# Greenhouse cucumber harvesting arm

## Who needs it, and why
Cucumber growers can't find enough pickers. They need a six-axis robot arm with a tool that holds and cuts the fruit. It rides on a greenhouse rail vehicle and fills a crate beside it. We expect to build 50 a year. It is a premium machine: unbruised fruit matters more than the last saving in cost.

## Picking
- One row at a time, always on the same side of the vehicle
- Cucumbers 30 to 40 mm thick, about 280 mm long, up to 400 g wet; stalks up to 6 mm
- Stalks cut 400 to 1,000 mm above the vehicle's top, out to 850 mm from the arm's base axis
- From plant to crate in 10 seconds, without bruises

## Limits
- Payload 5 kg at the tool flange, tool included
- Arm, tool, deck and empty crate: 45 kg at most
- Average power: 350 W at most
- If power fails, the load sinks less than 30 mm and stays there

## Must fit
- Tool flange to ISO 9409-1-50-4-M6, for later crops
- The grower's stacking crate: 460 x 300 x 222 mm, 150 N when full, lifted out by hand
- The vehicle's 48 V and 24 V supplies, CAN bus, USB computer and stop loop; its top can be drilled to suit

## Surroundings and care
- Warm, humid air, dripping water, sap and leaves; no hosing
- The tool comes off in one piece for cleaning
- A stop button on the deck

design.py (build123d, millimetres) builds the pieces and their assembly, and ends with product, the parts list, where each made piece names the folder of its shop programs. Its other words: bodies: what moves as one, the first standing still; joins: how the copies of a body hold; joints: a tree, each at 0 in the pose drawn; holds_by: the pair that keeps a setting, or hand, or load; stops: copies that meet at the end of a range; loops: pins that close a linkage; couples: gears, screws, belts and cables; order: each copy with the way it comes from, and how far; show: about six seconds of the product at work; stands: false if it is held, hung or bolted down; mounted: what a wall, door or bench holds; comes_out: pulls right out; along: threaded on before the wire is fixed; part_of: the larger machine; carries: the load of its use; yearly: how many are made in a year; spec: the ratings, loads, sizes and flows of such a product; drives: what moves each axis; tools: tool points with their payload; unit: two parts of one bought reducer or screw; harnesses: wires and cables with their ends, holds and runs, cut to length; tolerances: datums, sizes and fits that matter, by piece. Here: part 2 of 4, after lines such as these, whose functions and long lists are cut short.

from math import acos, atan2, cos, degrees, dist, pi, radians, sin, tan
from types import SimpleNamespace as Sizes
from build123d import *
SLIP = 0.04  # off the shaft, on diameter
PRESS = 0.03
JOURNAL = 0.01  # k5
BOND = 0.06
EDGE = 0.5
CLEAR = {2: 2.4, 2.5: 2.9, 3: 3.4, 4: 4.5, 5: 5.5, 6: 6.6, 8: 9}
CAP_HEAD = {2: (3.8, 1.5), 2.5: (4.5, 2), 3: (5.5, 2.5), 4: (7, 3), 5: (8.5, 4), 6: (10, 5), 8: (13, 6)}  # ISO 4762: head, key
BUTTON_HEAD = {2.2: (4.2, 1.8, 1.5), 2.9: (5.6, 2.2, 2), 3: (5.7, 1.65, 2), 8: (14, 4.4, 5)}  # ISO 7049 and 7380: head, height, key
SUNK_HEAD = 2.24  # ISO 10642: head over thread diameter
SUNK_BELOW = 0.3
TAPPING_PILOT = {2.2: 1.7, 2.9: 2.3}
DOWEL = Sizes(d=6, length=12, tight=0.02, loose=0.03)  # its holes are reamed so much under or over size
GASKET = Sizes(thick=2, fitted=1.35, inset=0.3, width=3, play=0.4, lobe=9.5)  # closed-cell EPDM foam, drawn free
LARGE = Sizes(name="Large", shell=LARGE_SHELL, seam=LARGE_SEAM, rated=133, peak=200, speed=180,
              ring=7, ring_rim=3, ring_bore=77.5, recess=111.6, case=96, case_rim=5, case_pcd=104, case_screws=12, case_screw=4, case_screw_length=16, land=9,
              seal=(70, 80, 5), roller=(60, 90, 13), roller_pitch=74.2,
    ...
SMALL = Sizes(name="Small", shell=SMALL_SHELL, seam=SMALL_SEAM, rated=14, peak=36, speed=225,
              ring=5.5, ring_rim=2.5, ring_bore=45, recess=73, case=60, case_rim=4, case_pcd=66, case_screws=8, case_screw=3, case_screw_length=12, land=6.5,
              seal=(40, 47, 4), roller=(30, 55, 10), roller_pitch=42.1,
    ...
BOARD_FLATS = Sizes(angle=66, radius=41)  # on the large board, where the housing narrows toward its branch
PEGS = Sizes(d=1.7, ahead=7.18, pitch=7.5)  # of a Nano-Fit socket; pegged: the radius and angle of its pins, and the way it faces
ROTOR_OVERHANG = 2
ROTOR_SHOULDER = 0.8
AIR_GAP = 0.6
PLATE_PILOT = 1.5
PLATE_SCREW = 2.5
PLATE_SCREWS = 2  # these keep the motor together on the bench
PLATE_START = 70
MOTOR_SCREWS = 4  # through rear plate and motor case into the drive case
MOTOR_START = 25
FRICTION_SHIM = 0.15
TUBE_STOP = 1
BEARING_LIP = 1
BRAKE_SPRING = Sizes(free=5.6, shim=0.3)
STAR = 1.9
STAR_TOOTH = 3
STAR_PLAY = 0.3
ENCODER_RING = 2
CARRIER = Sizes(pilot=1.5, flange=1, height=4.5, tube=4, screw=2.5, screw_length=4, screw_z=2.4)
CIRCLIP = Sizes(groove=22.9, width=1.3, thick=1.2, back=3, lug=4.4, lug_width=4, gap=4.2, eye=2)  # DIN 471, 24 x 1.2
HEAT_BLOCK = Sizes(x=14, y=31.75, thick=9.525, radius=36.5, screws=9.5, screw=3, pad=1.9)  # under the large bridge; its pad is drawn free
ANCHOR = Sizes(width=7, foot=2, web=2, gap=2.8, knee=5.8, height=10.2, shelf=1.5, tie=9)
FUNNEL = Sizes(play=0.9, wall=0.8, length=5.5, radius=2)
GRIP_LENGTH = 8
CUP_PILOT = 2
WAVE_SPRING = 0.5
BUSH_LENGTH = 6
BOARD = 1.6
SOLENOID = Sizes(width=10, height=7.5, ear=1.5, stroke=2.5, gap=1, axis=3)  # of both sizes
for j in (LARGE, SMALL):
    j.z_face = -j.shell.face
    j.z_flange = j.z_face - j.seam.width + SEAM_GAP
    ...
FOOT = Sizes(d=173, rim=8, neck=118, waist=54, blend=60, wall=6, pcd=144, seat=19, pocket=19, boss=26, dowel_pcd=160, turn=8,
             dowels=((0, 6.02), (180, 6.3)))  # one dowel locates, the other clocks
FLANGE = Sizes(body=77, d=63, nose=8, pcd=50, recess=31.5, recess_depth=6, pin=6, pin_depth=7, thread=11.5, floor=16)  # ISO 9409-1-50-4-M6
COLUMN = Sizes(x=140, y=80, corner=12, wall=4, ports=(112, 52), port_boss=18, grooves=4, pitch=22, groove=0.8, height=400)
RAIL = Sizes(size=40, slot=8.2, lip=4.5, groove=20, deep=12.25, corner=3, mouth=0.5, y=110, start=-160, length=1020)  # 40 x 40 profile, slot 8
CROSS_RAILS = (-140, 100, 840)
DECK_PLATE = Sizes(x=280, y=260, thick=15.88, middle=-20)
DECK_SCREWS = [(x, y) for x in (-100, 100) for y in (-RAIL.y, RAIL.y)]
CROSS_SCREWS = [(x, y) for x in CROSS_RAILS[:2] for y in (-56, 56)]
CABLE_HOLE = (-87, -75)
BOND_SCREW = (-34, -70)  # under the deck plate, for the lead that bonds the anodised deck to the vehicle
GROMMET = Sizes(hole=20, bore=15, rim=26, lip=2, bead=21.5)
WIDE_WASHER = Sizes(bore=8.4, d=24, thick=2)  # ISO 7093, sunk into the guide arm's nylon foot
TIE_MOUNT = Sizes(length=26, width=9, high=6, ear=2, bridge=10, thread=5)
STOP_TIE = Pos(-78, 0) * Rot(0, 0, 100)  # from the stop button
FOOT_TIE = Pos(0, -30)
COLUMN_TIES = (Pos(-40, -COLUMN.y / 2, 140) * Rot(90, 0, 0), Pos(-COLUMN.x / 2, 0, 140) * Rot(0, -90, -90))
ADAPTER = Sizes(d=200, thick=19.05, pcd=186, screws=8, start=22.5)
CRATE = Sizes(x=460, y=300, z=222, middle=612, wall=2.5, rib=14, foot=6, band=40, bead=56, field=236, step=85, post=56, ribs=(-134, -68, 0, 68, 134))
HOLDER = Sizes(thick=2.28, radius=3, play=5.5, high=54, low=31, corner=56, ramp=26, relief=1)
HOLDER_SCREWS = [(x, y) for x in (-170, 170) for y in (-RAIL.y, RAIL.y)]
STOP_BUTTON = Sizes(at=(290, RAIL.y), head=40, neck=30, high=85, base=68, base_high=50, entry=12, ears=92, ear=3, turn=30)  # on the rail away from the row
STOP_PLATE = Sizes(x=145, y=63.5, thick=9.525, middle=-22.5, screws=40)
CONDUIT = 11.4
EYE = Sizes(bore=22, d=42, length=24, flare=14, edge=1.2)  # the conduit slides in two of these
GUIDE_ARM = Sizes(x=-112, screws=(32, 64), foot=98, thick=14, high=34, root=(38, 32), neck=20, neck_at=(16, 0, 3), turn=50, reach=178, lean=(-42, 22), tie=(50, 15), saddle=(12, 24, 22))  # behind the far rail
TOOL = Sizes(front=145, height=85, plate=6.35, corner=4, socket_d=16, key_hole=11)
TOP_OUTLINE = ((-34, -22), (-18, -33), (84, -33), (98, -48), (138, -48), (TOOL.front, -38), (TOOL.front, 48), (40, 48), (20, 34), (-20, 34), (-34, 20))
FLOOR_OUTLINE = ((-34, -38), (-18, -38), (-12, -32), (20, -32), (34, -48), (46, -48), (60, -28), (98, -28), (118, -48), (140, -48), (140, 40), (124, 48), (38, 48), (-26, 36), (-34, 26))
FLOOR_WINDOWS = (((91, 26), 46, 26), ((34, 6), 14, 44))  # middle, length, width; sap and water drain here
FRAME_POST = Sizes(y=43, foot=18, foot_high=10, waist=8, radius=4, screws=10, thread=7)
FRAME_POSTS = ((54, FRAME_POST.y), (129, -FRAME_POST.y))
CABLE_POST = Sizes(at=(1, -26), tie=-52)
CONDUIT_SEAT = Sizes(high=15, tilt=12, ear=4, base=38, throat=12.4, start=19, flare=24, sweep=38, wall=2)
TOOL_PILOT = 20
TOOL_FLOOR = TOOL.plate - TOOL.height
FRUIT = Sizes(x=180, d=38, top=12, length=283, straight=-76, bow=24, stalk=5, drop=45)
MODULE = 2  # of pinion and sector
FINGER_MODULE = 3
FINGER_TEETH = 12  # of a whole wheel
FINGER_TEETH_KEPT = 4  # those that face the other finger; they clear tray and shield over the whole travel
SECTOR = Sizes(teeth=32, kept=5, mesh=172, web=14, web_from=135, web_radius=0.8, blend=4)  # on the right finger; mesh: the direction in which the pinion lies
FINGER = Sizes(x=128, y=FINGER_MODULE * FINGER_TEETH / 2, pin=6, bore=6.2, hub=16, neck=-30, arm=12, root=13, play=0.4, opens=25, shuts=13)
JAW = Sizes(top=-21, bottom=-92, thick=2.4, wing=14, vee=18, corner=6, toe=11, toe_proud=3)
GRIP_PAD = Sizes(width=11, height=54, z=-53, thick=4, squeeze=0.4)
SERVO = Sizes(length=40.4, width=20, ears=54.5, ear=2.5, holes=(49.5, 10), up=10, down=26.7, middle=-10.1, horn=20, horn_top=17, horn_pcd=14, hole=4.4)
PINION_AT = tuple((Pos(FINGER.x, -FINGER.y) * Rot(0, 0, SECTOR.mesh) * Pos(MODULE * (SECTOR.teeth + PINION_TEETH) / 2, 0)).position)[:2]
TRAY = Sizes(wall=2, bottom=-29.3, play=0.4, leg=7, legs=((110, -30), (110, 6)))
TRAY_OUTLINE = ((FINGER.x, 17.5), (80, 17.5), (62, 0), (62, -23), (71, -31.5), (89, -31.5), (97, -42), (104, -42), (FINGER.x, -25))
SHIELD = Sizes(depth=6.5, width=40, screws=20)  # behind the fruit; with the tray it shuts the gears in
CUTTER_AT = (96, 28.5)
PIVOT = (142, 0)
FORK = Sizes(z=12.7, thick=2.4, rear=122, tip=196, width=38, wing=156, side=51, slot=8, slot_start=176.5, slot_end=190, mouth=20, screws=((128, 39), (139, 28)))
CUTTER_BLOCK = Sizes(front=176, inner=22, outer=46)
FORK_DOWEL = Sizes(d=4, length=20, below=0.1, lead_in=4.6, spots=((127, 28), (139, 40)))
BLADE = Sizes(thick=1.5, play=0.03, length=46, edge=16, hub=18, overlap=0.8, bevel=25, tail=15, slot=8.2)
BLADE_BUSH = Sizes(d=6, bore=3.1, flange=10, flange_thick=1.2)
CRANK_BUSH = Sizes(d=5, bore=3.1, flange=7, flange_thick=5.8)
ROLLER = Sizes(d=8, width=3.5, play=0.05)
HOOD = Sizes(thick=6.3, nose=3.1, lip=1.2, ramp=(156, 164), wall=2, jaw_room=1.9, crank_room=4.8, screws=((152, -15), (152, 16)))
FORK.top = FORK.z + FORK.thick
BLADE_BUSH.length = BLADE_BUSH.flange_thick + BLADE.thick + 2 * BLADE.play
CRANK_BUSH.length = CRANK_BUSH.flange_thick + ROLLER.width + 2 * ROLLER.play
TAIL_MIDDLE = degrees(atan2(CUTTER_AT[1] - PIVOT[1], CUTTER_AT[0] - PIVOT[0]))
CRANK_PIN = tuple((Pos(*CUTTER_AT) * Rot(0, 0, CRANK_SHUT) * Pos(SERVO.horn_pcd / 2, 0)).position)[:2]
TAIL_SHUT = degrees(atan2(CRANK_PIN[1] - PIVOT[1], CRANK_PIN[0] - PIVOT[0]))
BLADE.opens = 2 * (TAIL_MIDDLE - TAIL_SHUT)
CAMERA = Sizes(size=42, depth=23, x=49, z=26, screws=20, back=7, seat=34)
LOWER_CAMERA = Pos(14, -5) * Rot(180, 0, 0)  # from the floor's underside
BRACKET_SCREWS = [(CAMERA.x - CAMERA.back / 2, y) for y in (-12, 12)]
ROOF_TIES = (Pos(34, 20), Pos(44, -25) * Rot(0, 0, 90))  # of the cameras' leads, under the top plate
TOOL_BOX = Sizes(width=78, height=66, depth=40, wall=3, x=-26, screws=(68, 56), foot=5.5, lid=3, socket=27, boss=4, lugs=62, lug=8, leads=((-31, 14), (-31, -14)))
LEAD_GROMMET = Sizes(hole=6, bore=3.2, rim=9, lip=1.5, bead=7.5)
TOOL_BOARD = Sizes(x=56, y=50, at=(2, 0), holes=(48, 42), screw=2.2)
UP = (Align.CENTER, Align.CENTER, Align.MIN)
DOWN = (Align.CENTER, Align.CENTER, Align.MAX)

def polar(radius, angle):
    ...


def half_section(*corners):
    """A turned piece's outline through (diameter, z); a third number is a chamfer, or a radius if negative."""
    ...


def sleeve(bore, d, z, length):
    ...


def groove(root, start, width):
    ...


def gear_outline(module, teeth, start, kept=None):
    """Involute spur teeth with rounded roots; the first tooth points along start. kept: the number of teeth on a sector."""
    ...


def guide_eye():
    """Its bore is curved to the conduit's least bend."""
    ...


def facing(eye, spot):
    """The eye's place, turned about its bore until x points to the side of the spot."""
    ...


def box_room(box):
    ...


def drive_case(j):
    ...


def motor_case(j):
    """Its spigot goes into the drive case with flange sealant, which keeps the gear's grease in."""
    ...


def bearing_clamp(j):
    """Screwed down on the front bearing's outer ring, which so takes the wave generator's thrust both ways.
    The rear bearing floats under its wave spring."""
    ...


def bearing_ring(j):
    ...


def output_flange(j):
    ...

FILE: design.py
def output_hub_section(j):
    pilot, bore, stop = j.cup_bore - JOURNAL, j.tube - PRESS, round(j.tube_bore + 0.3, 1)  # the pilot centres the flexspline; the cable tube is pressed in to the stop
    return half_section((stop, j.z_hub, 0.3), (j.roller[0], j.z_hub, EDGE), (j.roller[0], j.z_shoulder), (j.seal[0] - 1, j.z_shoulder, 0.3), (j.seal[0] - 1, j.z_shim, EDGE),
                        (pilot, j.z_shim), (pilot, j.z_cup + CUP_PILOT, 0.15), (bore, j.z_cup + CUP_PILOT), (bore, j.z_hub + TUBE_STOP), (stop, j.z_hub + TUBE_STOP))


def output_hub(j):
    with BuildPart() as hub:
        revolve(output_hub_section(j), Axis.Z)
        with Locations((0, 0, j.z_shim)):
            with PolarLocations(j.hub_pcd / 2, j.hub_screws, 180 / j.hub_screws):
                Hole(j.hub_screw / 2, j.z_shim - j.z_hub)
            with PolarLocations(j.cup_pcd / 2, j.hub_screws):
                Hole(j.cup_screw / 2, j.z_shim - j.z_hub)
            with PolarLocations(j.dowel_pcd / 2, 2):
                Hole((j.dowel[0] - DOWEL.tight) / 2, j.z_shim - j.z_hub)  # two dowels carry the torque to the flange
    return hub.part


def rotor_shaft_section(j, stock=0):
    """The front journal ends inside its bearing, so that the wave generator stops on the inner ring and locks it."""
    seat, journal, hub = j.seat + PRESS + stock, j.ball[0] + JOURNAL + stock, j.rotor_bore - BOND
    cam, front, low, high = j.z_front + EDGE, j.z_front + j.ball[2], j.z_stack - ROTOR_OVERHANG, j.z_stack + j.stack + ROTOR_OVERHANG
    return half_section((j.shaft_bore, j.z_gear, 0.3), (seat, j.z_gear, 0.3), (seat, cam), (journal, cam), (journal, front), (j.ball_inner, front), (j.ball_inner, low - ROTOR_SHOULDER),
                        (j.rotor_bore + 2, low - ROTOR_SHOULDER, 0.3), (j.rotor_bore + 2, low), (hub, low), (hub, high, EDGE), (j.ball_inner, high), (j.ball_inner, j.z_rear), (journal, j.z_rear),
                        (journal, j.z_clutch), (seat, j.z_clutch), (seat, j.z_tail, 0.3), (j.shaft_bore, j.z_tail, 0.3))


CIRCLIP_GROOVE = (CIRCLIP.groove, LARGE.z_clip, CIRCLIP.width)


def rotor_shaft(j):
    """The encoder hub stops on the rear journal's end. A circlip takes the large brake spring off its fit; the small hub's fit holds ten times its spring."""
    with BuildPart() as shaft:
        revolve(rotor_shaft_section(j), Axis.Z)
        if j is LARGE:
            add(groove(*CIRCLIP_GROOVE), mode=Mode.SUBTRACT)
    return shaft.part


def rear_plate_section(j):
    rim, lip, boss = j.z_plate + PLATE_PILOT, j.z_top - BEARING_LIP, j.ball[1] + 6
    return half_section((j.ball[1], j.z_rear, EDGE), (boss, j.z_rear, EDGE), (boss, j.z_plate), (j.gear, j.z_plate, 0.3), (j.gear, rim), (j.case - 0.4, rim, 0.3), (j.case - 0.4, j.z_top, 0.3),
                        (j.ball[1] - 4, j.z_top), (j.ball[1] - 4, lip), (j.ball[1], lip))


def solenoid_place(j):
    return Pos(j.star + SOLENOID.gap + j.solenoid.length / 2, 0, j.z_top)


def post_places(j, z):
    return [Pos(*polar(j.post_radius, angle), z) for angle in j.posts]


HEAT_BLOCK_PLACE = Pos(-HEAT_BLOCK.radius, 0, LARGE.z_top)


def rear_plate(j):
    with BuildPart() as plate:
        revolve(rear_plate_section(j), Axis.Z)
        with Locations((0, 0, j.z_top)):
            for count, start in ((PLATE_SCREWS, PLATE_START), (MOTOR_SCREWS, MOTOR_START)):
                with PolarLocations(j.plate_pcd / 2, count, start):
                    Hole(CLEAR[PLATE_SCREW] / 2, j.plate)
            with PolarLocations(j.lead_radius, 1, j.lead_angle):
                Hole(j.lead_bush[1] / 2, j.plate)  # way for the motor leads
        with Locations(*post_places(j, j.z_top)):
            Hole(PLATE_SCREW / 2, j.plate)
        with Locations(solenoid_place(j)), GridLocations(0, j.solenoid.ears, 1, 2):
            Hole(j.solenoid.screw / 2, j.plate)
        if j is LARGE:
            with Locations(HEAT_BLOCK_PLACE), GridLocations(0, HEAT_BLOCK.screws, 1, 2):
                Hole(HEAT_BLOCK.screw / 2, j.plate)
    return plate.part


def make_heat_block():
    """Leads the 5 W of a large bridge into the rear plate, and so into case and housing."""
    h = HEAT_BLOCK
    with BuildPart() as block:
        Box(h.x, h.y, h.thick, align=UP)
        with Locations((0, 0, h.thick)), GridLocations(0, h.screws, 1, 2):
            CounterSinkHole(CLEAR[h.screw] / 2, SUNK_HEAD * h.screw / 2 + SUNK_BELOW, counter_sink_angle=90)
    return block.part


def make_thermal_pad():
    with BuildPart() as pad:
        Box(HEAT_BLOCK.x, HEAT_BLOCK.y, HEAT_BLOCK.pad, align=UP)
    return pad.part


def anchor_place(j):
    return post_places(j, j.z_board + BOARD)[-1]


def wire_anchor(j):
    """Stands under a screw of the drive board. The bus is tied to the waist of its arm and bends into its funnel, which hangs free in the cable tube's mouth:
    the bend stands still, and no turning edge meets the wires."""
    a, f = ANCHOR, FUNNEL
    under, tip, spout = a.height - a.shelf, a.height - f.length, round(j.tube_bore - f.play, 1)
    bore = spout - 2 * f.wall
    rim = bore + 2 * f.radius + 1
    with BuildPart() as anchor:
        Cylinder(a.width / 2, a.foot, align=UP)
        with BuildSketch(Plane.YZ):
            Polygon((0, 0), (a.gap + a.web, 0), (a.gap + a.web, a.knee), (j.post_radius - j.carrier / 2, under), (j.post_radius, under), (j.post_radius, a.height),
                    (a.gap, a.height), (0, a.foot), align=None)
        extrude(amount=a.width / 2, both=True)
        with Locations((0, a.tie, a.height)), GridLocations(a.width, 0, 2, 1):
            Box(2.4, 3, a.height, align=DOWN, mode=Mode.SUBTRACT)
        with Locations((0, 0, a.height)):
            CounterBoreHole(CLEAR[PLATE_SCREW] / 2, CAP_HEAD[PLATE_SCREW][0] / 2 + 0.3, a.height - a.foot)
        funnel = revolve(half_section((bore, tip, 0.3), (spout, tip, 0.2), (spout, under, 0.4), (rim, under), (rim, a.height), (bore, a.height, -f.radius)), Axis.Z, mode=Mode.PRIVATE)
        with Locations((0, j.post_radius)):
            Hole(rim / 2 - 0.3)
            add(funnel)
    return anchor.part


def brake_star(j):
    """Bronze, so that it doesn't gall. It runs dry between its spring and the encoder hub; at a friction of 0.25 to 0.35 on both faces it slips at 1.5 to 2.1 N m
    (small: 0.27 to 0.38): above the joint's rated torque, and well under the gear's momentary peak. Radial flanks can't push the pin out."""
    half = degrees(j.tooth_width / 2 / j.star)
    with BuildPart() as star:
        with BuildSketch():
            Circle(j.star - STAR_TOOTH)
            with PolarLocations(0, j.star_teeth, 180 / j.star_teeth):
                Polygon((0, 0), polar(j.star, -half), polar(j.star, half), align=None)
            Circle((j.ball[0] + STAR_PLAY) / 2, mode=Mode.SUBTRACT)
        extrude(amount=STAR)
    return star.part


def encoder_hub_section(j):
    """The large ring is centred on a rim round the circlip, the small one on the shaft's tail. The brake pin passes under its step."""
    ring, land, face = j.motor_ring, 2 * (j.star - STAR_TOOTH), j.z_motor_ring
    pilot, recess = ring.bore - BOND, CIRCLIP.groove + 3 * CIRCLIP.lug
    rim = ((pilot, face), (pilot, face + 1, 0.3), (recess, face + 1, 0.2), (recess, j.z_clip)) if j is LARGE else ()
    return half_section((j.seat, j.z_clutch, 0.2), (land, j.z_clutch, 0.2), (land, j.z_clutch + j.hub_step), (ring.d, j.z_clutch + j.hub_step, 0.2), (ring.d, face, 0.2), *rim, (j.seat, j.z_clip))


def encoder_hub(j):
    with BuildPart() as hub:
        revolve(encoder_hub_section(j), Axis.Z)
    return hub.part


def tail_bush_section(j):
    bore, d, low = j.tube + 0.15, j.shaft_bore + 2 * PRESS, j.z_tail - BUSH_LENGTH
    return half_section((bore, low, 0.2), (d, low, 0.3), (d, j.z_tail, 0.2), (bore, j.z_tail, 0.2))


def tail_bush(j):
    """Of plastic that runs dry; it keeps the gear's grease from the brake, and carries no load, as the cable tube is pressed true into its hub."""
    with BuildPart() as bush:
        revolve(tail_bush_section(j), Axis.Z)
    return bush.part


def cable_tube_profile(j):
    """Its ground outside, with a lead-in for the hub."""
    return (j.tube - 0.4, j.z_hub + TUBE_STOP), (j.tube, j.z_hub + TUBE_STOP + 1), (j.tube, j.z_tube)


def cable_tube(j):
    with BuildPart() as tube:
        revolve(half_section((j.tube_bore, j.z_hub + TUBE_STOP), *cable_tube_profile(j), (j.tube_bore, j.z_tube)), Axis.Z)
    return tube.part


def carrier_section(j):
    c, ring, low, top = CARRIER, j.output_ring, j.z_carrier - CARRIER.pilot, j.z_carrier + CARRIER.height
    bore = j.tube + SLIP
    return half_section((bore, low, 0.2), (ring.bore - BOND, low, 0.2), (ring.bore - BOND, j.z_carrier), (ring.d, j.z_carrier, 0.2), (ring.d, j.z_carrier + c.flange, 0.2),
                        (j.carrier, j.z_carrier + c.flange), (j.carrier, top, 0.3), (bore, top, 0.2))


def carrier_screw_place(j, d):
    return Pos(d / 2, 0, j.z_carrier + CARRIER.screw_z) * Rot(0, 90, 0)


def encoder_carrier(j):
    """Holds the output's ring face down over the board. It slides down the cable tube onto a 0.5 mm plastic feeler that lies on the chip, and is locked there
    by its set screw and retaining compound: tube, standoffs and board may be 0.8 off in all, and the air gap stays the same."""
    with BuildPart() as carrier:
        revolve(carrier_section(j), Axis.Z)
        with Locations(carrier_screw_place(j, j.carrier)):
            Cylinder(CARRIER.screw / 2, (j.carrier - j.tube) / 2 + 0.3, align=DOWN, mode=Mode.SUBTRACT)
    return carrier.part


def drive_board(j):
    with BuildPart() as board:
        with BuildSketch():
            Circle(j.board / 2)
            Circle(j.tube / 2 + 0.6, mode=Mode.SUBTRACT)
            if j is LARGE:
                with Locations(*[Rot(0, 0, side * BOARD_FLATS.angle) * Pos(BOARD_FLATS.radius, 0) for side in (1, -1)]):
                    Rectangle(j.board, j.board, align=(Align.MIN, Align.CENTER), mode=Mode.SUBTRACT)
            with Locations(*post_places(j, 0)):
                Circle(2.7 / 2, mode=Mode.SUBTRACT)
            with Locations(*[Pos(*polar(radius, angle)) * Rot(0, 0, angle + facing) * Pos(PEGS.ahead, 0) for radius, angle, facing in j.pegged]), GridLocations(0, PEGS.pitch, 1, 2):
                Circle(PEGS.d / 2, mode=Mode.SUBTRACT)
        extrude(amount=BOARD)
    return board.part


def make_large_drive_case():
    return drive_case(LARGE)


def make_small_drive_case():
    return drive_case(SMALL)


def make_large_motor_case():
    return motor_case(LARGE)


def make_small_motor_case():
    return motor_case(SMALL)


def make_large_bearing_clamp():
    return bearing_clamp(LARGE)


def make_small_bearing_clamp():
    return bearing_clamp(SMALL)


def make_large_wire_anchor():
    return wire_anchor(LARGE)


def make_small_wire_anchor():
    return wire_anchor(SMALL)


def make_large_bearing_ring():
    return bearing_ring(LARGE)


def make_small_bearing_ring():
    return bearing_ring(SMALL)


def make_large_output_flange():
    return output_flange(LARGE)


def make_small_output_flange():
    return output_flange(SMALL)


def make_large_output_hub():
    return output_hub(LARGE)


def make_small_output_hub():
    return output_hub(SMALL)


def make_large_rotor_shaft():
    return rotor_shaft(LARGE)


def make_small_rotor_shaft():
    return rotor_shaft(SMALL)


def make_large_rear_plate():
    return rear_plate(LARGE)


def make_small_rear_plate():
    return rear_plate(SMALL)


def make_large_brake_star():
    return brake_star(LARGE)


def make_small_brake_star():
    return brake_star(SMALL)


def make_large_cable_tube():
    return cable_tube(LARGE)


def make_small_cable_tube():
    return cable_tube(SMALL)


def make_large_drive_board():
    return drive_board(LARGE)


def make_small_drive_board():
    return drive_board(SMALL)


# ---------------------------------------------------------------- bought parts of a drive
def circular_spline(j):
    with BuildPart() as ring:
        revolve(half_section((j.gear_pitch + 0.1, j.z_gear), (j.gear, j.z_gear, EDGE), (j.gear, j.z_web, EDGE), (j.gear_pitch + 0.1, j.z_web)), Axis.Z)  # 202 teeth
        with Locations((0, 0, j.z_web)), PolarLocations(j.gear_pcd / 2, j.gear_screws):
            Hole(j.gear_screw / 2 + 0.25, j.gear_width)
    return ring.part


def flexspline(j):
    teeth, wall, top = j.gear_pitch - 0.3, 0.5, j.z_web - EDGE
    outer, inner, floor = teeth - wall, teeth - 3 * wall, j.z_cup + 1
    with BuildPart() as cup:
        revolve(half_section((j.cup_bore, j.z_cup), (j.cup_boss, j.z_cup), (j.cup_boss, floor), (outer, floor, -2), (outer, j.z_gear - 1), (teeth, j.z_gear), (teeth, top), (inner, top),
                             (inner, floor + wall, -1.5), (j.cup_boss, floor + wall), (j.cup_boss, j.z_cup + j.cup_boss_height), (j.cup_bore, j.z_cup + j.cup_boss_height)), Axis.Z)  # 200 teeth
        with Locations((0, 0, j.z_cup)), PolarLocations(j.cup_pcd / 2, j.hub_screws):
            Hole(CLEAR[j.cup_screw] / 2, j.cup_boss_height)
    return cup.part


def friction_shim(j):
    """Diamond-coated foil under the cup's boss. Its friction of 0.4 or more holds in grease: 720 N m under eight screws of 15 kN (small: 130 under six of 6.5)."""
    with BuildPart() as shim:
        add(sleeve(j.cup_bore + 0.5, j.cup_boss, j.z_shim, FRICTION_SHIM))
        with Locations((0, 0, j.z_cup)), PolarLocations(j.cup_pcd / 2, j.hub_screws):
            Hole(CLEAR[j.cup_screw] / 2)
    return shim.part


def wave_generator(j):
    outer, race, ball, top = j.gear_pitch - 2, 0.83 * j.gear_pitch, 0.08 * j.gear_pitch, j.z_web - EDGE
    with BuildPart() as cam:  # its oval of a few tenths is drawn round
        revolve(half_section((j.seat, j.z_gear, 0.3), (outer, j.z_gear, EDGE), (outer, top), (race + ball, top), (race + ball, top - ball), (race - ball, top - ball), (race - ball, top),
                             (j.ball_inner, top), (j.ball_inner, j.z_front), (j.seat, j.z_front, 0.3)), Axis.Z)
        with Locations((0, 0, top - 0.7 * ball)), PolarLocations(race / 2, 23):
            Sphere(0.45 * ball)
    return cam.part


def roller_ring(j, outer):
    """A ring of the crossed roller bearing; the rollers are drawn as a vee on the inner one."""
    middle, vee, side = (j.z_roller + j.z_shoulder) / 2, j.roller[2] / 4, j.roller[outer]
    gap = j.roller_pitch + (0.1 if outer else -0.1)
    land = j.roller_pitch + (2 if outer else -2)
    with BuildPart() as ring:
        revolve(half_section((side, j.z_roller, 0.6), (land, j.z_roller), (land, middle - vee), (gap, middle - vee), (gap + 2 * vee, middle), (gap, middle + vee),
                             (land, middle + vee), (land, j.z_shoulder), (side, j.z_shoulder, 0.6)), Axis.Z)
    return ring.part


def ball_ring(j, outer):
    seat, race = (j.ball[1], j.ball_inner + 0.1) if outer else (j.ball[0], j.ball_inner)
    with BuildPart() as ring:
        revolve(half_section((seat, 0, 0.3), (race, 0), (race, j.ball[2]), (seat, j.ball[2], 0.3)), Axis.Z)
    return ring.part


def wave_spring(j):
    return sleeve(j.ball[1] - 5, j.ball[1] - 0.8, j.z_rear + j.ball[2], WAVE_SPRING)  # the room it takes when pressed from a free height of 1.5


def stator(j):
    low, high, outer, inner = j.z_stack, j.z_stack + j.stack, j.gear - 2 * j.stator_rim, j.stator_bore + 2
    with BuildPart() as ring:
        revolve(half_section((j.stator_bore, low), (inner, low), (inner, low - j.winding, 1), (outer, low - j.winding, 1), (outer, low), (j.gear, low, EDGE), (j.gear, high, EDGE),
                             (outer, high), (outer, high + j.winding, 1), (inner, high + j.winding, 1), (inner, high), (j.stator_bore, high)), Axis.Z)
        with Locations((0, 0, low - j.winding)), PolarLocations(j.stator_bore / 2, 18, 10):
            Box(4, 1.2, j.stack + 2 * j.winding, align=UP, mode=Mode.SUBTRACT)  # slot mouths
    return ring.part


def magnet_rotor(j):
    low, high, outer = j.z_stack - ROTOR_OVERHANG, j.z_stack + j.stack + ROTOR_OVERHANG, j.stator_bore - 2 * AIR_GAP
    with BuildPart() as rotor:
        revolve(half_section((j.rotor_bore, low, 0.3), (outer, low), (outer, high), (j.rotor_bore, high, 0.3)), Axis.Z)
        with Locations((0, 0, low)), PolarLocations(outer / 2, 20):
            Box(4, 0.5, high - low, align=UP, mode=Mode.SUBTRACT)  # between the magnets
    return rotor.part


def lip_seal(j):
    (bore, d, width), z = j.seal, j.z_face
    with BuildPart() as seal:
        revolve(half_section((bore + 1.5, z), (d, z), (d, z + width, EDGE), (d - 2, z + width), (d - 2, z + 1.2), (bore + 3, z + 1.2), (bore + 2.5, z + width - EDGE),
                             (bore, z + width - EDGE), (bore, z + width - 1.5)), Axis.Z)
    return seal.part


def brake_shim(j):
    """On the rear bearing's inner ring. It is picked from 0.1 to 0.5 thick, with a gauge in the hub's place, for a slip torque of 1.8 N m (small: 0.33)."""
    return sleeve(j.ball[0] + 0.1, j.ball_inner - 0.2, j.z_spring - BRAKE_SPRING.shim, BRAKE_SPRING.shim)


def brake_spring(j):
    """Crest-to-crest wave spring with flat ends, between its shim and the brake star; 0.1 of height is 4% of its force."""
    return sleeve(j.ball[0] + STAR_PLAY, j.ball_inner - 0.2, j.z_spring, j.z_star - j.z_spring)  # the room it takes when pressed


def flanged_bush(bore, d, length, flange, thick):
    with BuildPart() as bush:
        revolve(half_section((bore, thick - length, 0.2), (d, thick - length, 0.3), (d, 0), (flange, 0), (flange, thick), (bore, thick, -EDGE)), Axis.Z)
    return bush.part


def lead_bush(j):
    return flanged_bush(*j.lead_bush)


def mouth_bush(j):
    return flanged_bush(*j.mouth_bush)


def wire_grip(j):
    """A slit rubber bush that squeezes the bus wires in the mouth bush."""
    return flanged_bush(j.bundle, j.mouth_bush[0] + 0.2, GRIP_LENGTH, j.mouth_bush[1] + 2, 1.5)


def encoder_ring(ring, z):
    return sleeve(ring.bore, ring.d, z, ENCODER_RING)


def make_circlip():
    c, inner, below = CIRCLIP, CIRCLIP.groove / 2, (Align.CENTER, Align.MAX)
    with BuildPart() as ring:
        with BuildSketch():
            with Locations((0, 0.2 * c.back)):
                Circle(inner + 0.8 * c.back)
            Rectangle(c.gap + 2 * c.lug_width, inner + c.lug, align=below)
            Circle(inner + c.lug, mode=Mode.INTERSECT)
            Circle(inner, mode=Mode.SUBTRACT)
            Rectangle(c.gap, inner + 2 * c.lug, align=below, mode=Mode.SUBTRACT)
            with Locations((0, -inner - c.lug / 3)), GridLocations(c.gap + c.lug_width, 0, 2, 1):
                Circle(c.eye / 2, mode=Mode.SUBTRACT)
        extrude(amount=c.thick)
    return ring.part


BRAKE_AXIS = Pos(0, 0, SOLENOID.axis) * Rot(0, 90, 0)


def brake_solenoid(j):
    s = j.solenoid
    with BuildPart() as frame:
        Box(s.length, SOLENOID.width, SOLENOID.height, align=UP)
        with BuildSketch():
            SlotCenterToCenter(s.ears, s.screw + 3, rotation=90)
        extrude(amount=SOLENOID.ear)
        with GridLocations(0, s.ears, 1, 2):
            Hole(CLEAR[s.screw] / 2)
        with Locations(BRAKE_AXIS):
            Cylinder(s.plunger / 2 + 0.05, 5 + SOLENOID.stroke, mode=Mode.SUBTRACT)
            Cylinder(s.pin / 2 + 0.03, s.length, align=DOWN, mode=Mode.SUBTRACT)
    return frame.part


def brake_pin(j):
    """Drawn pulled in; without power the unit's spring pushes it between the star's teeth."""
    s = j.solenoid
    with BuildPart() as pin:
        with Locations(BRAKE_AXIS):
            Cylinder(s.pin / 2, s.length / 2 + SOLENOID.gap / 2, align=DOWN)
            with Locations((0, 0, SOLENOID.stroke / 2)):
                Cylinder(s.plunger / 2, 5)
    return pin.part


# ================================================================ deck
def rail_profile():
    r, face = RAIL, RAIL.size / 2
    half = [(face + 1, r.slot / 2), (face - r.lip, r.slot / 2), (face - r.lip, r.groove / 2), (face - 8.4, r.groove / 2), (face - r.deep, r.groove / 2 - 4)]
    with BuildSketch() as profile:
        RectangleRounded(r.size, r.size, r.corner)
        with PolarLocations(0, 4):
            Polygon(*half, *[(x, -y) for x, y in half[::-1]], align=None, mode=Mode.SUBTRACT)
        fillet([v for v in profile.vertices() if max(abs(v.X), abs(v.Y)) > face - 1 and min(abs(v.X), abs(v.Y)) < r.slot], r.mouth)
        with GridLocations(30, 30, 2, 2):
            RectangleRounded(5.5, 5.5, 1, mode=Mode.SUBTRACT)
        Circle(6.8 / 2, mode=Mode.SUBTRACT)
    return profile.face()


def make_deck_rail():
    with BuildPart() as rail:
        extrude(Plane.YZ.offset(RAIL.start) * rail_profile(), RAIL.length)
        with Locations(*[Pos(x, 0, 0) * Rot(90, 0, 0) for x in CROSS_RAILS[::2]]):
            Cylinder(RAIL.slot / 2, RAIL.size - 2 * RAIL.lip - 1, mode=Mode.SUBTRACT)
    return rail.part


CROSS_LENGTH = 2 * RAIL.y - RAIL.size
END_THREAD = 22


def make_cross_rail():
    with BuildPart() as rail:
        extrude(rail_profile(), CROSS_LENGTH / 2, both=True)
        with Locations((0, 0, CROSS_LENGTH / 2), (0, 0, -CROSS_LENGTH / 2)):
            Cylinder(8 / 2, 2 * END_THREAD, mode=Mode.SUBTRACT)
    return rail.part


def column_profile():
    c = COLUMN
    with BuildSketch() as room:
        Rectangle(c.x - 2 * c.wall, c.y - 2 * c.wall)
        with GridLocations(c.ports[0] + c.port_boss, c.ports[1] + c.port_boss, 2, 2):
            RectangleRounded(2 * c.port_boss - 2, 2 * c.port_boss - 2, 7, mode=Mode.SUBTRACT)
    with BuildSketch() as profile:
        Rectangle(c.x, c.y)
        chamfer(profile.vertices(), c.corner)
        add(room.sketch, mode=Mode.SUBTRACT)
        with GridLocations(c.pitch, c.y, c.grooves, 2):
            RegularPolygon(c.groove, 4, mode=Mode.SUBTRACT)
        with GridLocations(*c.ports, 2, 2):
            Circle(6.8 / 2, mode=Mode.SUBTRACT)
    return profile.face()


def tie_screw_places(at, z=0):
    return [at * Pos(0, side * (TIE_MOUNT.length + TIE_MOUNT.bridge) / 4, z) for side in (1, -1)]


def make_column():
    with BuildPart() as column:
        extrude(column_profile(), COLUMN.height)
        with Locations((0, 0, 0), (0, 0, COLUMN.height)), GridLocations(*COLUMN.ports, 2, 2):
            Cylinder(8 / 2, 2 * END_THREAD, mode=Mode.SUBTRACT)
        with Locations(*[place for at in COLUMN_TIES for place in tie_screw_places(at)]):
            Hole(3 / 2, COLUMN.wall + 1)
    return column.part


def make_deck_plate():
    p = DECK_PLATE
    with BuildPart() as plate:
        with BuildSketch():
            with Locations((p.middle, 0)):
                RectangleRounded(p.x, p.y, 3)
        extrude(amount=p.thick)
        with Locations((0, 0, p.thick)):
            with Locations(*DECK_SCREWS, *CROSS_SCREWS):
                Hole(CLEAR[8] / 2)
            with GridLocations(*COLUMN.ports, 2, 2):
                CounterSinkHole(CLEAR[8] / 2, SUNK_HEAD * 8 / 2 + SUNK_BELOW, counter_sink_angle=90)
            with PolarLocations(ADAPTER.pcd / 2, ADAPTER.screws, ADAPTER.start + FOOT.turn):
                Hole(6 / 2)
            with Locations(CABLE_HOLE):
                Hole(GROMMET.hole / 2)
            with Locations(BOND_SCREW):
                Hole(4 / 2)
    return plate.part


def make_stop_plate():
    """Carries the stop button and its cable's tie on a deck rail; its own screws lie under the button's box."""
    p = STOP_PLATE
    with BuildPart() as plate:
        with BuildSketch():
            with Locations((p.middle, 0)):
                RectangleRounded(p.x, p.y, 3)
        extrude(amount=p.thick)
        with Locations((0, 0, p.thick)):
            with GridLocations(p.screws, 0, 2, 1):
                CounterSinkHole(CLEAR[8] / 2, SUNK_HEAD * 8 / 2 + SUNK_BELOW, counter_sink_angle=90)
            with PolarLocations(STOP_BUTTON.ears / 2, 2, STOP_BUTTON.turn):
                Hole(3 / 2, 8)
            with Locations(*tie_screw_places(STOP_TIE)):
                Hole(3 / 2, 8)
    return plate.part


def adapter_section():
    return half_section((0, 0), (ADAPTER.d, 0, EDGE), (ADAPTER.d, ADAPTER.thick, 1), (0, ADAPTER.thick))


def make_adapter_plate():
    with BuildPart() as plate:
        revolve(adapter_section(), Axis.Z)
        with Locations((0, 0, ADAPTER.thick)):
            with PolarLocations(ADAPTER.pcd / 2, ADAPTER.screws, ADAPTER.start):
                Hole(CLEAR[6] / 2)
            with PolarLocations(FOOT.pcd / 2, 4, 45):
                Hole(8 / 2)
            with PolarLocations(FOOT.dowel_pcd / 2, 2):
                Hole((DOWEL.d - DOWEL.tight) / 2)
            with Locations(*tie_screw_places(FOOT_TIE)):
                Hole(3 / 2, 8)
    return plate.part


HOLDER.floor = tuple(size + 2 * (HOLDER.play - HOLDER.radius) for size in (CRATE.x, CRATE.y))  # the flat between the bends
HOLDER.dip = HOLDER.floor[0] / 2 - HOLDER.corner


def make_crate_holder():
    h = HOLDER
    with BuildPart() as tray:
        for plane, across, along in ((Plane.YZ, *h.floor[::-1]), (Plane.XZ, *h.floor)):
            with BuildSketch(plane):
                RectangleRounded(across + 2 * (h.radius + h.thick), 2 * h.high, h.radius + h.thick, align=(Align.CENTER, Align.MIN))
                with Locations((0, h.thick)):
                    RectangleRounded(across + 2 * h.radius, 2 * h.high, h.radius, align=(Align.CENTER, Align.MIN), mode=Mode.SUBTRACT)
            extrude(amount=along / 2 - h.relief, both=True)
        split(bisect_by=Plane.XY.offset(h.high), keep=Keep.BOTTOM)
        with BuildSketch(Plane.XZ):  # the long sides are low between the corners
            Polygon((-h.dip, h.high), (h.ramp - h.dip, h.low), (h.dip - h.ramp, h.low), (h.dip, h.high), align=None)
        extrude(amount=CRATE.y, both=True, mode=Mode.SUBTRACT)
        with Locations(*HOLDER_SCREWS):
            Hole(CLEAR[8] / 2)
    return tray.part


GUIDE_ARM_SEAT = Pos(GUIDE_ARM.x, RAIL.y + RAIL.size / 2) * Rot(-90, 0, 0)
GUIDE_ARM_SCREWS = [GUIDE_ARM_SEAT * Pos(x, 0) for x in GUIDE_ARM.screws]
GUIDE_ARM_HEADS = [place * Pos(0, 0, GUIDE_ARM.thick) for place in GUIDE_ARM_SCREWS]
GUIDE_ARM_END = Pos(GUIDE_ARM.x, RAIL.y + RAIL.size / 2 + GUIDE_ARM.thick) * Rot(0, 0, GUIDE_ARM.turn) * Pos(0, GUIDE_ARM.reach)
LOWER_EYE = GUIDE_ARM_END * Rot(*GUIDE_ARM.lean, 0)  # it leans outward, so that the conduit swings past the tip and never round the arm
GUIDE_ARM_TIE = GUIDE_ARM_END * Pos(0, -GUIDE_ARM.tie[0], -GUIDE_ARM.tie[1]) * Rot(180, 0, -90)


def make_guide_arm():
    """Holds the conduit's tie and lower eye outside the plane in which the upper arm swings, so that no link traps it on the deck."""
    g, root = GUIDE_ARM, Plane(GUIDE_ARM_SEAT).offset(GUIDE_ARM.thick)
    with BuildPart() as arm:
        with BuildSketch(Plane(GUIDE_ARM_SEAT)), Locations((-g.root[0] / 2 - 1, 0)):
            RectangleRounded(g.foot, g.high, 3, align=(Align.MIN, Align.CENTER))
        extrude(amount=g.thick)
        with BuildSketch(root):
            Ellipse(g.root[0] / 2, g.root[1] / 2)
        with BuildSketch(Plane(facing(LOWER_EYE, root.origin) * Pos(*g.neck_at) * Rot(0, -90, 0))):
            Circle(g.neck / 2)
        loft()
        with Locations(LOWER_EYE):
            Cylinder(EYE.d / 2 - 1.5 * EYE.edge, 2 * EYE.d, mode=Mode.SUBTRACT)
            add(guide_eye())
        with Locations(GUIDE_ARM_TIE):
            Box(*g.saddle, align=DOWN)
            with Locations((0, 0, -2)):
                Box(g.saddle[0], 5, 2, align=DOWN, mode=Mode.SUBTRACT)
        with Locations(*GUIDE_ARM_HEADS):
            Cylinder(CLEAR[8] / 2, g.thick, align=DOWN, mode=Mode.SUBTRACT)
            Cylinder(WIDE_WASHER.d / 2 + 0.4, WIDE_WASHER.thick, align=DOWN, mode=Mode.SUBTRACT)
    return arm.part


def make_tie_mount():
    """Takes a cable's pull off its plug or terminals; the cable lies along y."""
    m = TIE_MOUNT
    with BuildPart() as mount:
        with BuildSketch():
            RectangleRounded(m.width, m.length, 3)
        extrude(amount=m.ear)
        Box(m.width, m.bridge, m.high, align=UP)
        with Locations((0, 0, m.ear)):
            Box(m.width, 5, 2, align=UP, mode=Mode.SUBTRACT)
        with Locations(*tie_screw_places(Pos())):
            Hole(CLEAR[3] / 2)
    return mount.part

def make_crate():
    c = CRATE
    tub = (c.x - 2 * c.rib, c.y - 2 * c.rib)
    with BuildPart() as crate:
        with BuildSketch(Plane.XY.offset(c.foot)):  # corner posts and the two long ribs
            RectangleRounded(c.x, c.y, 8)
            Rectangle(c.x - 2 * c.post, c.y, mode=Mode.SUBTRACT)
            Rectangle(c.x, c.y - 2 * c.post, mode=Mode.SUBTRACT)
            with Locations((c.ribs[0], 0), (c.ribs[-1], 0)):
                Rectangle(c.wall, c.y)
        extrude(amount=c.z - c.foot)
        with BuildSketch(Plane.XY.offset(c.foot), Plane.XY.offset(c.z - c.wall)):  # rims
            RectangleRounded(c.x, c.y, 8)
        extrude(amount=c.wall)
        with Locations((0, 0, c.z - c.band)):  # ribbed band with the hand holds
            Box(2 * c.ribs[-1], c.y, c.wall, align=UP)
            Box(2 * c.ribs[-2], c.y, 3 * c.wall, align=UP)
            Box(c.x, c.y - 2 * c.post, 3 * c.wall, align=UP)
            with Locations(*[(x, 0) for x in c.ribs[1:-1]]):
                Box(c.wall, c.y, c.band, align=UP)
            with GridLocations(0, c.ribs[-2], 1, 2):
                Box(c.x, c.wall, c.band, align=UP)
        with Locations((0, 0, c.z - c.bead)):
            Box(2 * c.ribs[-1], tub[1] + 3 * c.wall, c.wall, align=UP)
            with GridLocations(c.field, 0, 2, 1):  # beads round the label field
                Box(c.wall, tub[1] + 3 * c.wall, c.z - c.bead - c.foot, align=DOWN)
        with Locations((0, 0, c.step)), GridLocations(c.x / 2 - c.post + c.ribs[-1], 0, 2, 1):  # short ribs from the posts to the long ones
            Box(c.x / 2 - c.post - c.ribs[-1], c.y, c.wall, align=DOWN)
        with BuildSketch():
            RectangleRounded(*tub, 8)
        extrude(amount=c.z)
        with BuildSketch(Plane.XY.offset(c.foot + c.wall), Plane.XY.offset(c.foot - c.z)):
            RectangleRounded(tub[0] - 2 * c.wall, tub[1] - 2 * c.wall, 6)
        extrude(amount=c.z, mode=Mode.SUBTRACT)
    return crate.part


# ================================================================ tool
def plate_outline(corners):
    with BuildSketch() as outline:
        Polygon(*corners, align=None)
        fillet(outline.vertices(), TOOL.corner)
    return outline.face()


def grid(x, y, pitch):
    return [(x + a * pitch[0] / 2, y + b * pitch[1] / 2) for a in (-1, 1) for b in (-1, 1)]


POST_SCREWS = [(x + side * FRAME_POST.screws / 2, y) for x, y in (*FRAME_POSTS, CABLE_POST.at) for side in (-1, 1)]
SHIELD_SCREWS = [Pos(TOOL.front, side * SHIELD.screws / 2, -TOOL.plate / 2) * Rot(0, 90, 0) for side in (1, -1)]
FINGER_PINS = [(FINGER.x, side * FINGER.y) for side in (1, -1)]
GRIP_EARS = grid(PINION_AT[0] + SERVO.middle, PINION_AT[1], SERVO.holes)
CUTTER_EARS = grid(CUTTER_AT[0] + SERVO.middle, CUTTER_AT[1], SERVO.holes)
BOARD_POSTS = grid(*TOOL_BOARD.at, TOOL_BOARD.holes)
BOX_LUGS = [(TOOL_BOX.x + TOOL_BOX.lug / 2, side * TOOL_BOX.lugs / 2) for side in (1, -1)]
FLOOR_SCREWS = [*BOX_LUGS, *TRAY.legs, *(tuple((LOWER_CAMERA * Pos(*p)).position)[:2] for p in BRACKET_SCREWS)]


def make_tool_top_plate():
    with BuildPart() as plate:
        with BuildSketch():
            add(plate_outline(TOP_OUTLINE))
            with Locations((CUTTER_AT[0] + SERVO.middle, CUTTER_AT[1])):
                RectangleRounded(SERVO.length + 1, SERVO.width + 1, 2, mode=Mode.SUBTRACT)
        extrude(amount=TOOL.plate)
        with Locations((0, 0, TOOL.plate)):
            Hole(TOOL_PILOT / 2)
            with PolarLocations(FLANGE.pcd / 2, 4, 45):
                Hole(CLEAR[6] / 2)
            with Locations((FLANGE.pcd / 2, 0), *FINGER_PINS):
                Hole((DOWEL.d - DOWEL.tight) / 2)
            with Locations(*BRACKET_SCREWS):
                Hole(CLEAR[3] / 2)
            with Locations(*CUTTER_EARS, *FORK.screws):
                Hole(4 / 2)
            with Locations(*FORK_DOWEL.spots):
                CounterSinkHole((FORK_DOWEL.d - DOWEL.tight) / 2, FORK_DOWEL.lead_in / 2, counter_sink_angle=90)
            with Locations(*[place for at in ROOF_TIES for place in tie_screw_places(at)]):
                Hole(3 / 2)
            with Locations(*POST_SCREWS):
                CounterSinkHole(CLEAR[3] / 2, SUNK_HEAD * 3 / 2 + SUNK_BELOW, counter_sink_angle=90)
            with Locations(*SHIELD_SCREWS):
                Hole(3 / 2, FRAME_POST.thread)
    return plate.part


def make_tool_bottom_plate():
    with BuildPart() as plate:
        with BuildSketch():
            add(plate_outline(FLOOR_OUTLINE))
            for middle, length, width in FLOOR_WINDOWS:
                with Locations(middle):
                    RectangleRounded(length, width, TOOL.corner, mode=Mode.SUBTRACT)
        extrude(amount=TOOL.plate)
        with Locations((0, 0, TOOL.plate)):
            for spots, d in ((POST_SCREWS + FLOOR_SCREWS, CLEAR[3]), (GRIP_EARS, 4)):
                with Locations(*spots):
                    Hole(d / 2)
            with Locations(*FINGER_PINS):
                CounterSinkHole((FINGER.pin + DOWEL.loose) / 2, FINGER.pin / 2 + 1, counter_sink_angle=90)
            with PolarLocations(FLANGE.pcd / 2, 4, 45):
                Hole(TOOL.key_hole / 2)  # the flange's screws and their key pass, so the tool comes off whole
    return plate.part


POST_HEIGHT = TOOL.height - 2 * TOOL.plate
POST_THREADS = [Pos(x, side * POST_HEIGHT / 2, 0) * Rot(-90 * side, 0, 0) for x in (-FRAME_POST.screws / 2, FRAME_POST.screws / 2) for side in (1, -1)]
POST_TIE_THREADS = tie_screw_places(Pos(0, CABLE_POST.tie + TOOL.height / 2), TOOL.plate / 2)


def make_frame_post():
    """Three waisted posts join the two plates, and leave the frame open all round."""
    p = FRAME_POST
    with BuildPart() as post:
        with BuildSketch():
            Rectangle(p.foot, POST_HEIGHT)
            with GridLocations(p.foot + p.waist, 0, 2, 1):
                RectangleRounded(p.foot, POST_HEIGHT - 2 * p.foot_high, p.radius, mode=Mode.SUBTRACT)
        extrude(amount=TOOL.plate / 2, both=True)
        with Locations(*POST_THREADS):
            Hole(3 / 2, p.thread)
    return post.part


def make_cable_post():
    with BuildPart() as post:
        add(make_frame_post())
        with Locations(*POST_TIE_THREADS):
            Hole(3 / 2)
    return post.part


CONDUIT_AXIS = Pos(0, 0, CONDUIT_SEAT.high - CONDUIT / 2) * Rot(-CONDUIT_SEAT.tilt, 0, 0) * Pos(0, 0, CONDUIT / 2)  # the conduit lies along its y


def make_conduit_holder():
    """A slanted tie mount with a flared mouth, over which the conduit bends when the tool rolls."""
    s, m = CONDUIT_SEAT, TIE_MOUNT
    middle, axis = (s.throat + s.wall) / 2, Plane(CONDUIT_AXIS)
    with BuildPart() as holder:
        with BuildSketch(), Locations((0, m.length / 2)):
            RectangleRounded(m.width, s.base, 1, align=(Align.CENTER, Align.MAX))
        extrude(amount=s.ear)
        Box(m.width, m.bridge, s.high, align=UP)
        with Locations((0, -s.start - s.wall)):
            Box(TOOL.plate, 3 * s.wall, 2 * s.high, align=UP)
        split(bisect_by=axis.offset(-CONDUIT / 2), keep=Keep.BOTTOM)
        with Locations(CONDUIT_AXIS * Pos(0, 1, -CONDUIT / 2 - 2)):
            Box(m.width, 5, 2, align=DOWN, mode=Mode.SUBTRACT)
        with Locations(CONDUIT_AXIS * Pos(0, -s.start) * Rot(90, 0, 0)):
            Cylinder(middle + s.wall / 4, s.start, mode=Mode.SUBTRACT)
        with BuildSketch(axis):
            with BuildLine() as wall:
                Line((middle, s.wall - s.start), (middle, -s.start))
                JernArc((middle, -s.start), (0, -1), s.flare - s.wall / 2, s.sweep)
            SlotArc(wall.wire(), s.wall)
        revolve(axis=Axis(axis.origin, axis.y_dir))
        with Locations(*tie_screw_places(Pos(), s.ear)):
            Hole(CLEAR[3] / 2, s.ear)
    return holder.part


TOOL_BOX_PLACE = Plane((TOOL_BOX.x, 0, TOOL_FLOOR + TOOL_BOX.height / 2), x_dir=(0, -1, 0), z_dir=(-1, 0, 0)).location
BOX_SOCKET_PLACE = Pos(TOOL_BOX.width / 2, 0, TOOL_BOX.socket) * Rot(0, 90, 0)


def make_tool_box():
    """Closes the tool's rear, and keeps sap and water from its board."""
    b = TOOL_BOX
    with BuildPart() as box:
        with BuildSketch():
            RectangleRounded(b.width, b.height, 4)
        extrude(amount=b.depth)
        extrude(Plane.XY.offset(b.wall) * box_room(b), b.depth, mode=Mode.SUBTRACT)
        with Locations((0, 0, b.wall + b.boss)), Locations(*BOARD_POSTS):
            Cylinder(3, b.boss, align=DOWN)
            Hole(TAPPING_PILOT[TOOL_BOARD.screw] / 2, b.boss + b.wall / 2)
        with Locations(Pos(0, -b.height / 2, -b.lug / 2) * Rot(90, 0, 0)), GridLocations(b.lugs, 0, 2, 1):
            Box(b.lug, b.lug, 11, align=DOWN)
            Hole(TAPPING_PILOT[2.9] / 2, 9)
        with Locations((0, 0, b.depth)), GridLocations(*b.screws, 2, 2):
            Hole(TAPPING_PILOT[2.9] / 2, 11)
        with Locations((0, 0, b.wall)), Locations(*b.leads):
            Hole(LEAD_GROMMET.hole / 2, b.wall)
        with Locations(BOX_SOCKET_PLACE):
            Hole(TOOL.socket_d / 2 + 0.15, b.wall)
    return box.part


def make_tool_box_lid():
    b = TOOL_BOX
    with BuildPart() as lid:
        with BuildSketch(Plane.XY.offset(GASKET.fitted)):
            RectangleRounded(b.width, b.height, 4)
        extrude(amount=b.lid)
        fillet(lid.edges().group_by(Axis.Z)[-1], 1.2)
        with GridLocations(*b.screws, 2, 2):
            Cylinder(b.foot / 2, GASKET.thick, align=UP)
            Hole(CLEAR[3] / 2)
    return lid.part


def tool_pilot_section():
    return half_section((12, -5, EDGE), (TOOL_PILOT + PRESS, -5, EDGE), (TOOL_PILOT + PRESS, 0), (FLANGE.recess - SLIP, 0, 0.3), (FLANGE.recess - SLIP, 5, 1), (12, 5, EDGE))


def make_tool_pilot():
    with BuildPart() as pilot:
        revolve(tool_pilot_section(), Axis.Z)
    return pilot.part


def make_camera_bracket():
    c, beside = CAMERA, (Align.MIN, Align.CENTER, Align.MIN)
    with BuildPart() as bracket:
        with Locations((c.x - c.back, 0)):
            Box(c.depth + c.back, c.seat, c.z - c.size / 2, align=beside)
            Box(c.back, c.seat, c.z + 7, align=beside)
        with Locations(*BRACKET_SCREWS):
            Hole(TAPPING_PILOT[2.9] / 2, 9)
        with Locations(Pos(c.x, 0, c.z) * Rot(0, 90, 0)), GridLocations(0, c.screws, 1, 2):
            Hole(CLEAR[3] / 2, c.back)
    return bracket.part


def gear_ways():
    """Where the fingers' hubs and the servo's horn pass the floor under the gears."""
    with BuildSketch() as ways:
        with Locations(*FINGER_PINS):
            Circle(FINGER.hub / 2 + 0.7)
        with Locations(PINION_AT):
            Circle(SERVO.horn / 2 + 0.7)
    return ways.sketch


def make_gear_shield():
    s, start, beside = SHIELD, FINGER.x + TRAY.play, (Align.MAX, Align.CENTER, Align.MIN)
    with BuildPart() as shield:
        with Locations((TOOL.front + s.depth, 0, TRAY.bottom)):
            Box(TOOL.front + s.depth - start, s.width, TRAY.wall, align=beside)
            Box(TRAY.wall, s.width, -TRAY.bottom, align=beside)
        with Locations((TOOL.front + s.depth, 0, -TOOL.plate)):
            Box(s.depth, s.width, TOOL.plate, align=beside)
        fillet(shield.edges().filter_by(Axis.Z).group_by(Axis.X)[-1], 1.5)
        extrude(gear_ways(), TRAY.bottom, mode=Mode.SUBTRACT)
        with Locations(*SHIELD_SCREWS):
            Hole(CLEAR[3] / 2, s.depth)
    return shield.part


def make_gear_tray():
    t = TRAY
    with BuildPart() as tray:
        with BuildSketch(Plane.XY.offset(t.bottom)):
            Polygon(*TRAY_OUTLINE, align=None)
        extrude(amount=-TOOL.plate - t.play - t.bottom)
        offset(amount=-t.wall, openings=[tray.faces().sort_by(axis)[-1] for axis in (Axis.X, Axis.Z)], kind=Kind.INTERSECTION)
        split(bisect_by=Plane.YZ.offset(FINGER.x - t.play), keep=Keep.BOTTOM)
        extrude(gear_ways(), t.bottom, mode=Mode.SUBTRACT)
        with Locations((0, 0, TOOL_FLOOR)), Locations(*t.legs):
            Cylinder(t.leg / 2, t.bottom - TOOL_FLOOR, align=UP)
            Hole(TAPPING_PILOT[2.9] / 2, 9)
    return tray.part


def make_cutter_block():
    """Carries the fork, and reaches forward beside the fruit to back its thin prong."""
    b = CUTTER_BLOCK
    with BuildPart() as block:
        with BuildSketch():
            with Locations((FORK.rear, b.inner)):
                RectangleRounded(b.front - FORK.rear, b.outer - b.inner, 2, align=Align.MIN)
            with Locations(*FORK.screws):
                Circle(CLEAR[4] / 2, mode=Mode.SUBTRACT)
        extrude(amount=FORK.z)
        with Locations((0, 0, FORK.z)), Locations(*FORK_DOWEL.spots):
            Hole((FORK_DOWEL.d + DOWEL.loose) / 2)
    return block.part


def stalk_slot():
    """A funnel and a slot for stalks to 7.5 mm. It is too narrow for a finger, but a tip pressed into it meets the blade: it is cleared with the stop pressed."""
    f = FORK
    with BuildSketch() as slot:
        SlotCenterPoint((f.slot_end, 0), (f.slot_start + f.slot / 2, 0), f.slot)
        Polygon((f.slot_end, -f.slot / 2), (f.tip, -f.mouth / 2), (f.tip, f.mouth / 2), (f.slot_end, f.slot / 2), align=None)
    return slot.face()


def make_stalk_fork():
    f, half = FORK, FORK.width / 2
    with BuildPart() as fork:
        with BuildSketch() as outline:
            Polygon((f.rear, -8), (f.rear + 12, -half), (f.tip, -half), (f.tip, half), (CUTTER_BLOCK.front + 2, half), (f.wing, f.side), (f.rear, f.side), align=None)
            fillet(outline.vertices(), 3)
            add(stalk_slot(), mode=Mode.SUBTRACT)
        extrude(amount=f.thick)
        for places, d in ((f.screws, CLEAR[4]), (FORK_DOWEL.spots, FORK_DOWEL.d + DOWEL.loose), ([PIVOT], BLADE_BUSH.bore), (HOOD.screws, 3)):
            with Locations(*places):
                Hole(d / 2)
    return fork.part


BLADE.edge_y = -FORK.slot / 2 - BLADE.overlap
BLADE.slot_ends = (dist(PIVOT, CUTTER_AT) - SERVO.horn_pcd / 2 - 1, dist(PIVOT, CRANK_PIN) + 1)


def blade_outline():
    """About its pivot, shut."""
    b, (near, far) = BLADE, BLADE.slot_ends
    with BuildSketch() as outline:
        Circle(b.hub / 2)
        Polygon((0, -b.hub / 2), (b.length - b.edge - 2, b.edge_y), (b.length, b.edge_y), (b.length, 1), (b.length - 4, 4), (0, b.hub / 2), align=None)
        with Locations(Rot(0, 0, TAIL_SHUT)):
            with Locations((far / 2, 0)):
                SlotCenterToCenter(far, b.tail)
            with Locations(((near + far) / 2, 0)):
                SlotCenterToCenter(far - near, b.slot, mode=Mode.SUBTRACT)
    return outline.face()


def make_blade():
    b = BLADE
    with BuildPart() as blade:
        extrude(blade_outline(), b.thick)
        Hole(BLADE_BUSH.d / 2 + b.play)
        with BuildSketch(Plane.YZ.offset(b.length - b.edge)):
            Polygon((b.edge_y, 0), (b.edge_y + b.thick / tan(radians(b.bevel)), b.thick), (b.edge_y, b.thick), align=None)
        extrude(amount=b.edge, mode=Mode.SUBTRACT)
    return blade.part


def bush_section(b):
    return half_section((b.bore, 0), (b.flange, 0), (b.flange, b.flange_thick), (b.d, b.flange_thick), (b.d, b.length, 0.2), (b.bore, b.length))


def turned_bush(b):
    """The blade's pivot, which holds it down on the fork, or the crank's pin, on which the roller turns."""
    with BuildPart() as bush:
        revolve(bush_section(b), Axis.Z)
    return bush.part


def roller_section(bore=CRANK_BUSH.d + ROLLER.play):
    return half_section((bore, 0), (ROLLER.d, 0), (ROLLER.d, ROLLER.width, 0.2), (bore, ROLLER.width))


def make_crank_roller():
    """Hardened; it rolls in the blade's slot and bears on the blade's whole thickness."""
    with BuildPart() as roller:
        revolve(roller_section(), Axis.Z)
    return roller.part


def tail_sweep(margin):
    """What the blade's hub and tail pass over."""
    far = BLADE.slot_ends[1]
    end, half = far + BLADE.tail / 2 + margin, far * sin(radians(BLADE.opens / 2)) + BLADE.tail / 2 + margin
    hub = BLADE.hub / 2 + margin
    with BuildSketch() as sweep:
        with Locations(Pos(*PIVOT) * Rot(0, 0, TAIL_MIDDLE)):
            Polygon((-hub, -hub), (end, -half), (end, half), (-hub, hub), align=None)
        fillet(sweep.vertices(), BLADE.tail / 2 + margin)
    return sweep.face()


def make_blade_hood():
    h, half, front = HOOD, FORK.width / 2, PIVOT[0] + BLADE.length + 1
    with BuildPart() as hood:
        with BuildSketch():
            with Locations(((PIVOT[0] + FORK.tip) / 2, 0)):
                RectangleRounded(FORK.tip - PIVOT[0], FORK.width, 3)
            add(tail_sweep(1 + h.wall))
            add(stalk_slot(), mode=Mode.SUBTRACT)
        extrude(amount=h.thick)
        with BuildSketch(Plane.XZ):  # thin over the fruit
            Polygon((h.ramp[0], h.thick), (h.ramp[1], h.nose), (front, h.nose), (FORK.tip, h.lip), (FORK.tip, h.thick), align=None)
        extrude(amount=FORK.side, both=True, mode=Mode.SUBTRACT)
        extrude(tail_sweep(1), h.crank_room, mode=Mode.SUBTRACT)
        with BuildSketch():
            Polygon((PIVOT[0], -BLADE.hub / 2 - 1), (front, BLADE.edge_y - 1.5), (front, half - 3), (PIVOT[0], BLADE.hub / 2 + 1.5), align=None)
        extrude(amount=h.jaw_room, mode=Mode.SUBTRACT)
        with Locations(PIVOT):
            Hole(BUTTON_HEAD[3][0] / 2 + 1)
        with Locations(*h.screws):
            Hole(CLEAR[3] / 2)
    return hood.part


def pad_places(side):
    """The two pads of a jaw stand in a vee round the fruit; z points from the jaw to the fruit."""
    reach = FRUIT.d / 2 + GRIP_PAD.thick - GRIP_PAD.squeeze
    return [Pos(FRUIT.x, 0, GRIP_PAD.z) * Rot(0, 0, side * (90 + lean)) * Pos(reach, 0, 0) * Rot(0, -90, 0) for lean in (-JAW.vee, JAW.vee)]


def finger_gear(side):
    """The teeth that face the other finger. On the right finger a web joins them to the sector, whose free flank blends into the hub."""
    s, first = SECTOR, 1 if side > 0 else 1.5  # pitches from the first tooth to the line between the pivots
    with BuildSketch() as gear:
        add(gear_outline(FINGER_MODULE, FINGER_TEETH, -90 * side - first * 360 / FINGER_TEETH, FINGER_TEETH_KEPT))
        if side < 0:
            add(gear_outline(MODULE, s.teeth, s.mesh - 1.5 * 360 / s.teeth, s.kept))
            Polygon((0, 0), polar(s.web, s.web_from), polar(s.web, s.mesh), align=None)
            fillet([corner for corner in gear.vertices() if FINGER.hub / 2 < Vector(corner).length < s.web], s.web_radius)
            Circle(FINGER.hub / 2)
            fillet(gear.vertices().sort_by_distance((-FINGER.hub / 2, 0, 0))[0], s.blend)
    return gear.face()
